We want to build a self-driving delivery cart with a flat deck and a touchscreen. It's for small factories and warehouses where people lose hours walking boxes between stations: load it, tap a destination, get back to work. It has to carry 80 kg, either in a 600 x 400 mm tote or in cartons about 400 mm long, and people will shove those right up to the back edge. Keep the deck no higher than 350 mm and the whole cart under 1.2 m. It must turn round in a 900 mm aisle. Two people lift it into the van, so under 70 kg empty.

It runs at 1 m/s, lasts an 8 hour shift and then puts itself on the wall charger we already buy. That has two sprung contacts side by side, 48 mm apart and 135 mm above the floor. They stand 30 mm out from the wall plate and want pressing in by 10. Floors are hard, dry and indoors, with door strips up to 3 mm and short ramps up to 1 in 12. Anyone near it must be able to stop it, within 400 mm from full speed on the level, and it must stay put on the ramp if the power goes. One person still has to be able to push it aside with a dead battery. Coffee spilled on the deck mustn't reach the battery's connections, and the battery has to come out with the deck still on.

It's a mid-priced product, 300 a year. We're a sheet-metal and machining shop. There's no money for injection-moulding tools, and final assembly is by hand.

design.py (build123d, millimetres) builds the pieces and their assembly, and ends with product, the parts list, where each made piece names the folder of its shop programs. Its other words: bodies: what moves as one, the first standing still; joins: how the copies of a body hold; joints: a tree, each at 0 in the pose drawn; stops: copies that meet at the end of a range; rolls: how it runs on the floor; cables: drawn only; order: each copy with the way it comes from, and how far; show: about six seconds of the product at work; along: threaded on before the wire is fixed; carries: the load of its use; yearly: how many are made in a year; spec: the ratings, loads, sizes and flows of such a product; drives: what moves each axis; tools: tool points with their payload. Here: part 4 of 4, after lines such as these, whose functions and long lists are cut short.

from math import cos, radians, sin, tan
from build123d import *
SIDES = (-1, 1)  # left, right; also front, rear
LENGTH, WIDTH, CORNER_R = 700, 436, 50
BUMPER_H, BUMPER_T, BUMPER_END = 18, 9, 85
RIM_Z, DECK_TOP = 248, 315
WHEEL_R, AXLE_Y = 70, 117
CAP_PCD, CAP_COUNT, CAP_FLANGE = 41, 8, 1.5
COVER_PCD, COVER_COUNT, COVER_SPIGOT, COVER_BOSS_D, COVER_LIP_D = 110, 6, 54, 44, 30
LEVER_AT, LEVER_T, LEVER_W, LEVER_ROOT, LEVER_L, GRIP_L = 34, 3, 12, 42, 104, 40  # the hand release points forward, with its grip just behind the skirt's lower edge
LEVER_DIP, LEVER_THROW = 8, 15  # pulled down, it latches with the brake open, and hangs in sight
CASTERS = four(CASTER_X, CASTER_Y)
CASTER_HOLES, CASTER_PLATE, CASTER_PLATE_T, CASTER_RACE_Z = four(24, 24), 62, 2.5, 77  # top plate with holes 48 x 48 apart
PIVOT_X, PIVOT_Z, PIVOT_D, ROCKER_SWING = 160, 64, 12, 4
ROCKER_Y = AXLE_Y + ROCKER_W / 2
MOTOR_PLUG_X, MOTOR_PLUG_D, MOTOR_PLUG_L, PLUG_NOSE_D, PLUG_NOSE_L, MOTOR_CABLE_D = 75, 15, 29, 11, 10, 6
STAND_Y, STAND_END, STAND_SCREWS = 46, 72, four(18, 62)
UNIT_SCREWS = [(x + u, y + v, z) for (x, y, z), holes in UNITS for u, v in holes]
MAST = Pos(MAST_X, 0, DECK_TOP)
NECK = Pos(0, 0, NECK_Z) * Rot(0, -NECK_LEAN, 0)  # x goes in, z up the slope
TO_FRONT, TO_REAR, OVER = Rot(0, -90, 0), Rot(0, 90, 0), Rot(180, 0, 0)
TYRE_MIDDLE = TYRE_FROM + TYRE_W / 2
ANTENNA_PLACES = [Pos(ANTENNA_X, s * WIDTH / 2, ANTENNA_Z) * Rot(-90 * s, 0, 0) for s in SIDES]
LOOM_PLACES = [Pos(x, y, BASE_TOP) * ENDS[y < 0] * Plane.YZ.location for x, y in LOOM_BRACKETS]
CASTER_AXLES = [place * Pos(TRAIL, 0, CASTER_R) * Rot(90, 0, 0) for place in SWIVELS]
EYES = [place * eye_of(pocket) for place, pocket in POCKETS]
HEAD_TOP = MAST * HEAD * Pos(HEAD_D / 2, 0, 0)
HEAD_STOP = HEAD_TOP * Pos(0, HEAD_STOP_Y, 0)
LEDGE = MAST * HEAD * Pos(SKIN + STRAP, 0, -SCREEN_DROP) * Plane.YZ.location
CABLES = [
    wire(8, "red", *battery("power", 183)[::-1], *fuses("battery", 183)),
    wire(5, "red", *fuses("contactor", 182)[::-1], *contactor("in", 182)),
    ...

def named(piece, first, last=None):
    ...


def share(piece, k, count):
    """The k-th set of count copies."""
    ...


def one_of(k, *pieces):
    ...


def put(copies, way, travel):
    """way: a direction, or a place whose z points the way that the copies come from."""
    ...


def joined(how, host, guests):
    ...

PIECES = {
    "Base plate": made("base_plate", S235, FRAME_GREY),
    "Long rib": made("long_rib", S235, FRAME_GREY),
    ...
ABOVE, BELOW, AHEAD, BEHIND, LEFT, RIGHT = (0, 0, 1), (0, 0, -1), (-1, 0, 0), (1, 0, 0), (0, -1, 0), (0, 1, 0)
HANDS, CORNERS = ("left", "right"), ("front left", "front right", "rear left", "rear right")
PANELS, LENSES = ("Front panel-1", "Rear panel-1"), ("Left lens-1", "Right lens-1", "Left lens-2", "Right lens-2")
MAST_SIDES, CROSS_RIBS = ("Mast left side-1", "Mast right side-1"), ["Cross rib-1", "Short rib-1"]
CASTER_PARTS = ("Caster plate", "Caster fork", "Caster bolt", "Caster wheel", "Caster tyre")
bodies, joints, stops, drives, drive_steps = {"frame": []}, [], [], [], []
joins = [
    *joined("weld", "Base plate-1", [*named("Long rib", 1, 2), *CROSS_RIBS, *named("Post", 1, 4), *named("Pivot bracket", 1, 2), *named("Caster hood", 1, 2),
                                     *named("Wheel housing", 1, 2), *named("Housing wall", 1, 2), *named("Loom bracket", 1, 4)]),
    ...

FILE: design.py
for k, (s, hand) in enumerate(zip(SIDES, HANDS)):
    out, inward = (0, s, 0), (0, -s, 0)
    rocker, wheel, lever = f"{hand} rocker", f"{hand} wheel", f"{hand} brake lever"
    bodies[rocker] = one_of(k, "Rocker", "Caster saddle", "Axle clamp", "Axle", "Cable seal", "Key", "Stator", "Stator winding", "Encoder head", "Cover bearing inner",
                            "Shell bearing inner", "Bearing sleeve", "Brake body", "Plug clip", "Clip screw", "Motor plug", "Motor socket") \
        + one_of(k + 2, "Buffer", "Caster plate") + share("Bush", k, 2) \
        + share("Clamp screw", k, 4) + share("Saddle screw", k, 4) + share("Brake screw", k, 2) + share("Caster screw", k + 2, 4)
    bodies[wheel] = one_of(k, "Hub shell", "Hub cover", "Hub cap", "Tyre", "Magnet ring", "Encoder ring", "Cover bearing outer", "Shell bearing outer", "Brake disc") \
        + share("Hub cover screw", k, COVER_COUNT) + share("Hub cap screw", k, CAP_COUNT)
    bodies[lever] = one_of(k, "Brake lever")
    joints += [
        # The rocker is a balance beam on two wheels: a flat floor holds it at 0, a crest lifts the drive wheel and a hollow lets it down.
        {"name": rocker, "type": "hinge", "on": "frame", "moves": rocker, "at": [PIVOT_X, s * ROCKER_Y, PIVOT_Z], "axis": RIGHT, "range": [-ROCKER_SWING, ROCKER_SWING]},
        {"name": wheel, "type": "hinge", "on": rocker, "moves": wheel, "at": [0, s * (AXLE_Y + TYRE_MIDDLE), WHEEL_R], "axis": LEFT},
        {"name": lever, "type": "hinge", "on": rocker, "moves": lever, "at": [0, s * (AXLE_Y + LEVER_AT + LEVER_T / 2), WHEEL_R], "axis": LEFT, "range": [0, LEVER_THROW],
         "holds_by": one_of(k, "Brake lever", "Brake body")},
    ]
    stops += [{"joint": rocker, "at": ROCKER_SWING, "between": one_of(k, "Rocker", "Buffer")},
              {"joint": rocker, "at": -ROCKER_SWING, "between": [f"Buffer-{k + 3}", f"Caster hood-{k + 1}"]},
              *[{"joint": lever, "at": end, "between": one_of(k, "Brake lever", "Brake body")} for end in (0, LEVER_THROW)]]
    drives.append({"joint": wheel, "by": one_of(k, "Stator", "Magnet ring"), "rated": 5, "peak": 10, "speed": 820, "brake": True})
    joins += joined("press", f"Rocker-{k + 1}", share("Bush", k, 2))
    # The outer rings also get retaining compound, since the hub runs warm
    joins += [[*one_of(k, *pair), "press"] for pair in (("Cover bearing outer", "Hub cover"), ("Shell bearing outer", "Hub shell"), ("Cable seal", "Axle"))]
    joins += [[*one_of(k, *pair), "glue"] for pair in (("Magnet ring", "Hub shell"), ("Encoder ring", "Hub cover"), ("Encoder head", "Axle"), ("Stator", "Axle"))]
    joins += [[*one_of(k, "Tyre", "Hub shell"), "overmould"], [*one_of(k, "Motor plug", "Plug clip"), "snap"], [*one_of(k, "Motor socket", "Motor plug"), "press"]]
    drive_steps += [
        {"group": f"{hand} shell", "steps": [
            {"put": one_of(k, "Hub shell")},
            put(one_of(k, "Tyre"), inward, 50),
            put(one_of(k, "Shell bearing inner", "Shell bearing outer"), inward, 50),
            put(one_of(k, "Magnet ring"), inward, 50)]},
        {"group": f"{hand} cover", "steps": [
            {"put": one_of(k, "Hub cover")},
            put(one_of(k, "Cover bearing inner", "Cover bearing outer"), out, 20),
            put(one_of(k, "Encoder ring"), out, 10)]},
        # The flying leads of stator and encoder are drawn out through the axle as each slides home; seal and plug go on them afterwards,
        # and cover, sleeve and brake pass over the plug.
        # The shell rides in on a guide pin, 15 x 40, that is screwed into the axle's tip and taken out before the cap goes on.
        {"group": f"{hand} motor", "steps": [
            {"put": one_of(k, "Axle")},
            put(one_of(k, "Key"), ABOVE, 10),
            put(one_of(k, "Stator", "Stator winding"), out, 50),
            put(one_of(k, "Encoder head"), inward, 70),
            put(one_of(k, "Cable seal"), inward, 15),
            put(f"@{hand} shell", out, 55),
            put(f"@{hand} cover", inward, 65),
            put(share("Hub cover screw", k, COVER_COUNT), inward, 15),
            put(one_of(k, "Hub cap"), out, 10),
            put(share("Hub cap screw", k, CAP_COUNT), out, 15),
            put(one_of(k, "Bearing sleeve"), inward, 55),
            put(one_of(k, "Brake body", "Brake disc", "Brake lever"), inward, 55)]},
        {"group": rocker, "steps": [
            {"put": one_of(k, "Rocker")},
            put(f"Bush-{2 * k + 1}", LEFT, 20),
            put(f"Bush-{2 * k + 2}", RIGHT, 20),
            put(f"@{hand} motor", out, 40),
            put(share("Brake screw", k, 2), inward, 45),
            put(one_of(k, "Axle clamp"), ABOVE, 70),
            put(share("Clamp screw", k, 4), BELOW, 45),
            put(one_of(k, "Plug clip"), inward, 15),
            put(one_of(k, "Clip screw"), inward, 35),
            put(one_of(k, "Motor plug"), inward, 25),
            put(one_of(k, "Caster saddle"), ABOVE, 20),
            put(share("Saddle screw", k, 4), BELOW, 50),
            put(one_of(k + 2, "Buffer"), ABOVE, 15),
            put(one_of(k + 2, *CASTER_PARTS), BELOW, 60),
            put(share("Caster screw", k + 2, 4), BELOW, 20)]},
        put(f"@{rocker}", BELOW, 100),
        put(one_of(k, "Pivot pin"), out, 60),
        put(one_of(k, "Pivot clip"), BELOW, 30),
        {"put": one_of(k, "Motor socket"), "path": [[PLUG_NOSE_L + 2, 0, 0], [0, 0, -40]]},
    ]

for k, (corner, (x, y)) in enumerate(zip(CORNERS, CASTERS)):
    swivel, roller = f"{corner} swivel", f"{corner} caster"
    bodies[swivel], bodies[roller] = one_of(k, "Caster fork", "Caster bolt"), one_of(k, "Caster wheel", "Caster tyre")
    joints += [
        {"name": swivel, "type": "hinge", "on": "frame" if x < 0 else f"{HANDS[y > 0]} rocker", "moves": swivel, "at": [x, y, CASTER_RACE_Z], "axis": ABOVE},
        {"name": roller, "type": "hinge", "on": swivel, "moves": roller, "at": [round(v, 2) for v in CASTER_AXLES[k].position], "axis": LEFT},
    ]


def camera_steps(k, name, bezel_copy):
    way = EYES[k] * TO_REAR
    return {"group": name, "steps": [{"put": [bezel_copy]}, put(share("Insert", k, 2), way, 10), put(one_of(k, "Depth camera"), way, 25), put(share("Camera screw", k, 2), way, 12)]}


# Each weldment is coated after its last weld, and the cables are laid before the lids and the mast's back go on; neither is a step here
ORDER = [
    {"put": ["Base plate-1"]},
    put(named("Long rib", 1, 2), BELOW, 20),
    put(CROSS_RIBS, BELOW, 45),
    put(named("Pivot bracket", 1, 2), BELOW, 45),
    put(named("Caster hood", 1, 2), ABOVE, 20),
    put("Wheel housing-1", LEFT, 65),
    put("Wheel housing-2", RIGHT, 65),
    put(named("Housing wall", 1, 2), ABOVE, 70),
    put(named("Post", 1, 4), ABOVE, 100),
    put(named("Post cap", 1, 4), ABOVE, 20),
    put(named("Loom bracket", 1, 4), ABOVE, 20),
    *[put(f"Loom grommet-{k + 1}", place * OVER, 15) for k, place in enumerate(LOOM_PLACES)],
    put(named("Window grommet", 1, 2), RIGHT, 15),
    put(named("Window grommet", 3, 4), LEFT, 15),
    *[put(one_of(k, *CASTER_PARTS), BELOW, 60) for k in range(2)],
    put(named("Caster screw", 1, 8), BELOW, 20),
    put(named("Buffer", 1, 2) + named("Motor grommet", 1, 2), BELOW, 40),
    *drive_steps,
    put("Battery tray-1", ABOVE, 150),
    put(named("Tray screw", 1, 4), ABOVE, 20),
    put(named("Battery pillar", 1, 2), ABOVE, 30),
    put(named("Pillar screw", 1, 2), BELOW, 45),
    put(named("Battery pad", 1, 2), ABOVE, 60),
    put(named("Battery liner", 1, 4), ABOVE, 130),
    {"group": "scanner", "steps": [{"put": ["Scanner stand-1"]}, put("Laser scanner-1", ABOVE, 20), put(named("Scanner screw", 1, 4), BELOW, 20)]},
    put("@scanner", ABOVE, 60),
    put(one_of(0, "Computer", "Motor drive", "Fuse block", "Contactor", "Precharge relay", "Charge diodes", "Converter", "Speaker", "Inertial sensor"), ABOVE, 160),
    put(named("Unit screw", 1, len(UNIT_SCREWS) + len(STAND_SCREWS)), ABOVE, 70),
    put(named("Spacer", 1, 6), ABOVE, 20),
    put("Control board-1", ABOVE, 50),
    put(named("Board screw", 1, 6), ABOVE, 20),
    camera_steps(0, "base camera", "Base bezel-1"),
    *[{"group": f"{hand} antenna", "steps": [{"put": one_of(k, "Antenna cover")}, put(one_of(k, "Antenna"), ANTENNA_PLACES[k] * OVER, 15)]} for k, hand in enumerate(HANDS)],
    {"group": "skirt", "steps": [
        {"put": ["Skirt-1"]},
        put(named("Recess wall", 1, 2), ABOVE, 50),
        put(list(PANELS), ABOVE, 50),
        put(named("Skirt foot", 1, 8), BELOW, 50),
        put(named("Tab", 1, 10), ABOVE, 20),
        put(named("Stud", 1, 2), BEHIND, 15),
        put(named("Clinch nut", 1, 2), RIGHT, 15),
        put(named("Clinch nut", 3, 4), LEFT, 15),
        put(named("Clinch nut", 5, 6), AHEAD, 15),
        *[put(lens_copy, way, 20) for lens_copy, way in zip(LENSES, (LEFT, RIGHT, RIGHT, LEFT))],
        *[put(f"Lamp strip-{k + 1}", (x, y, 0), 20) for k, (x, y) in enumerate(((1, 1), (1, -1), (-1, -1), (-1, 1)))],
        put("@base camera", BEHIND, 40),
        put(named("Bezel nut", 1, 2), BEHIND, 15),
        put(one_of(0, "Stop switch", "Stop mushroom"), AHEAD, 65),
        put(["Push button-1", "Power ring-1"], AHEAD, 60),
        put(["Push button-2", "Reset ring-1"], AHEAD, 60),
        put(named("Panel nut", 1, 3), BEHIND, 50),
        put(one_of(1, "Stop switch", "Stop mushroom"), BEHIND, 65),
        put(["Docking receiver-1", "Charge socket-1", "Key switch-1", *named("Range sensor", 1, 2)], BEHIND, 60),
        put(named("Panel nut", 4, 7) + named("Sensor nut", 1, 2), AHEAD, 50),
        put("@left antenna", LEFT, 15),
        put(named("Cover screw", 1, 2), LEFT, 20),
        put("@right antenna", RIGHT, 15),
        put(named("Cover screw", 3, 4), RIGHT, 20),
        put(["Dock block-1", *named("Dock contact", 1, 2)], BEHIND, 20),
        put(named("Dock screw", 1, 2), BEHIND, 20),
        put("Bumper-1", BELOW, 30),
        put("Bumper-2", BELOW, 30),
        put(named("Skirt grommet", 1, 2), LEFT, 15)]},
    put("@skirt", ABOVE, 280),
    put(named("Skirt screw", 1, 8), ABOVE, 20),
    put(named("Small grommet", 1, 2), BELOW, 45),
    put(one_of(0, "Front lid", "Middle lid", "Rear lid"), ABOVE, 130),
    put(named("Lid screw", 1, 10), ABOVE, 15),
    put("Battery-1", ABOVE, 170),
    {"group": "well cover", "steps": [{"put": ["Well cover-1"]}, put(["Clamp pad-1", "Well seal-1"], BELOW, 15)]},
    put("@well cover", ABOVE, 30),
    put(named("Well screw", 1, 2), ABOVE, 25),
    {"group": "deck", "steps": [
        {"put": ["Deck top-1"]},
        put("Deck stop-1", ABOVE, 20),
        put(named("Deck rib", 1, 2), BELOW, 20),
        put(["Mast beam-1", "Rear beam-1"], BELOW, 35),
        put("Plug plate-1", BELOW, 20),
        put("Deck rim-1", BELOW, 40),
        put(named("Coupler", 1, 3), BEHIND, 30),
        put(named("Coupler nut", 1, 3), AHEAD, 25),
        put("Grommet-1", BELOW, 30),
        put("Mast foot-1", ABOVE, 20),
        put(named("Mast bolt", 1, 4), BELOW, 30)]},
    put("@deck", ABOVE, 80),
    put(named("Deck screw", 1, 8), ABOVE, 20),
    camera_steps(1, "mast camera", "Mast bezel-1"),
    {"group": "mast", "steps": [
        {"put": ["Mast front-1"]},
        put("Screen spacer-1", LEDGE, 20),
        put("Screen frame-1", LEDGE, 20),
        put(MAST_SIDES[0], BEHIND, 60),
        put(MAST_SIDES[1], BEHIND, 60),
        put("Mast top-1", HEAD_TOP, 20),
        put("Cable guide-1", BEHIND, 60),
        put(named("Tab", 11, 18), BEHIND, 20),
        put(named("Stud", 3, 4), MAST * NECK * TO_REAR, 15),
        put("Loom grommet-5", BELOW, 15),
        put("@mast camera", MAST * NECK * TO_REAR, 70),
        put(named("Bezel nut", 3, 4), MAST * NECK * TO_REAR, 15),
        put(["Head stop switch-1", "Head stop mushroom-1"], HEAD_STOP, 45),
        {"put": ["Head stop nut-1"], "path": [[round(v, 3) for v in Plane(place).z_dir * far] for place, far in ((HEAD_STOP, -35), (LEDGE, 60))]},
        put("Touchscreen-1", LEDGE * OVER, 35)]},
    put("@mast", ABOVE, 100),
    put(named("Mast screw", 1, 4), AHEAD, 20),
    put("Mast back-1", BEHIND, 40),
    put(named("Mast screw", 5, 8) + named("Back screw", 1, 2) + named("Back screw", 5, 6), BEHIND, 20),
    put(named("Back screw", 3, 4) + named("Back screw", 7, 8), LEDGE, 15),
    {"group": "hatch", "steps": [{"put": ["Hatch-1"]}, put(named("Stiffener", 1, 3), BELOW, 20), put(named("Hatch rail", 1, 2), BELOW, 30)]},
    put("@hatch", ABOVE, 35),
    put(named("Hatch screw", 1, 6), ABOVE, 15),
    put(named("Carton", 1, 2), ABOVE, 60),
    put(named("Carton tape", 1, 2), ABOVE, 70),
]

PAYLOAD_KG = 80


def trailing(front, rear):
    """The casters swing round to trail when the cart sets off or backs."""
    return {f"{corner} swivel": front if "front" in corner else rear for corner in CORNERS}


product = {
    "name": "Autonomous delivery cart with touchscreen",
    "yearly": 300,
    "pieces": PIECES,
    "bodies": bodies,
    "joins": joins,
    "joints": joints,
    "stops": stops,
    "drives": drives,
    "tools": [{"on": "Hatch-1", "at": [0, 0, DECK_TOP], "payload_kg": PAYLOAD_KG}],
    "carries": [{"on": ["Hatch-1", "Deck top-1"], "newtons": round(PAYLOAD_KG * 9.81)}],
    "rolls": {"along": AHEAD, "wheels": [[f"{hand} wheel", f"Tyre-{k + 1}"] for k, hand in enumerate(HANDS)]
              + [[f"{corner} caster", f"Caster tyre-{k + 1}"] for k, corner in enumerate(CORNERS)]},
    "cables": CABLES,
    "order": ORDER,
    "show": [
        {"light": True, "seconds": 0.3},
        {"move": {"roll": 80, **trailing(180, 0)}, "seconds": 0.8},
        {"move": {"roll": 800}, "seconds": 1.9, "steady": True},
        {"move": {"roll": 720, **trailing(0, 180)}, "seconds": 0.9},
        {"move": {"roll": 0}, "seconds": 1.6},
        {"move": trailing(0, 0), "seconds": 0.5},
    ],
    "spec": {"grams": 55000, "size": [LENGTH + 2 * BUMPER_T, WIDTH + 2 * BUMPER_T, 1076], "volts": 38.4, "watts": 90, "run_hours": 8},
}
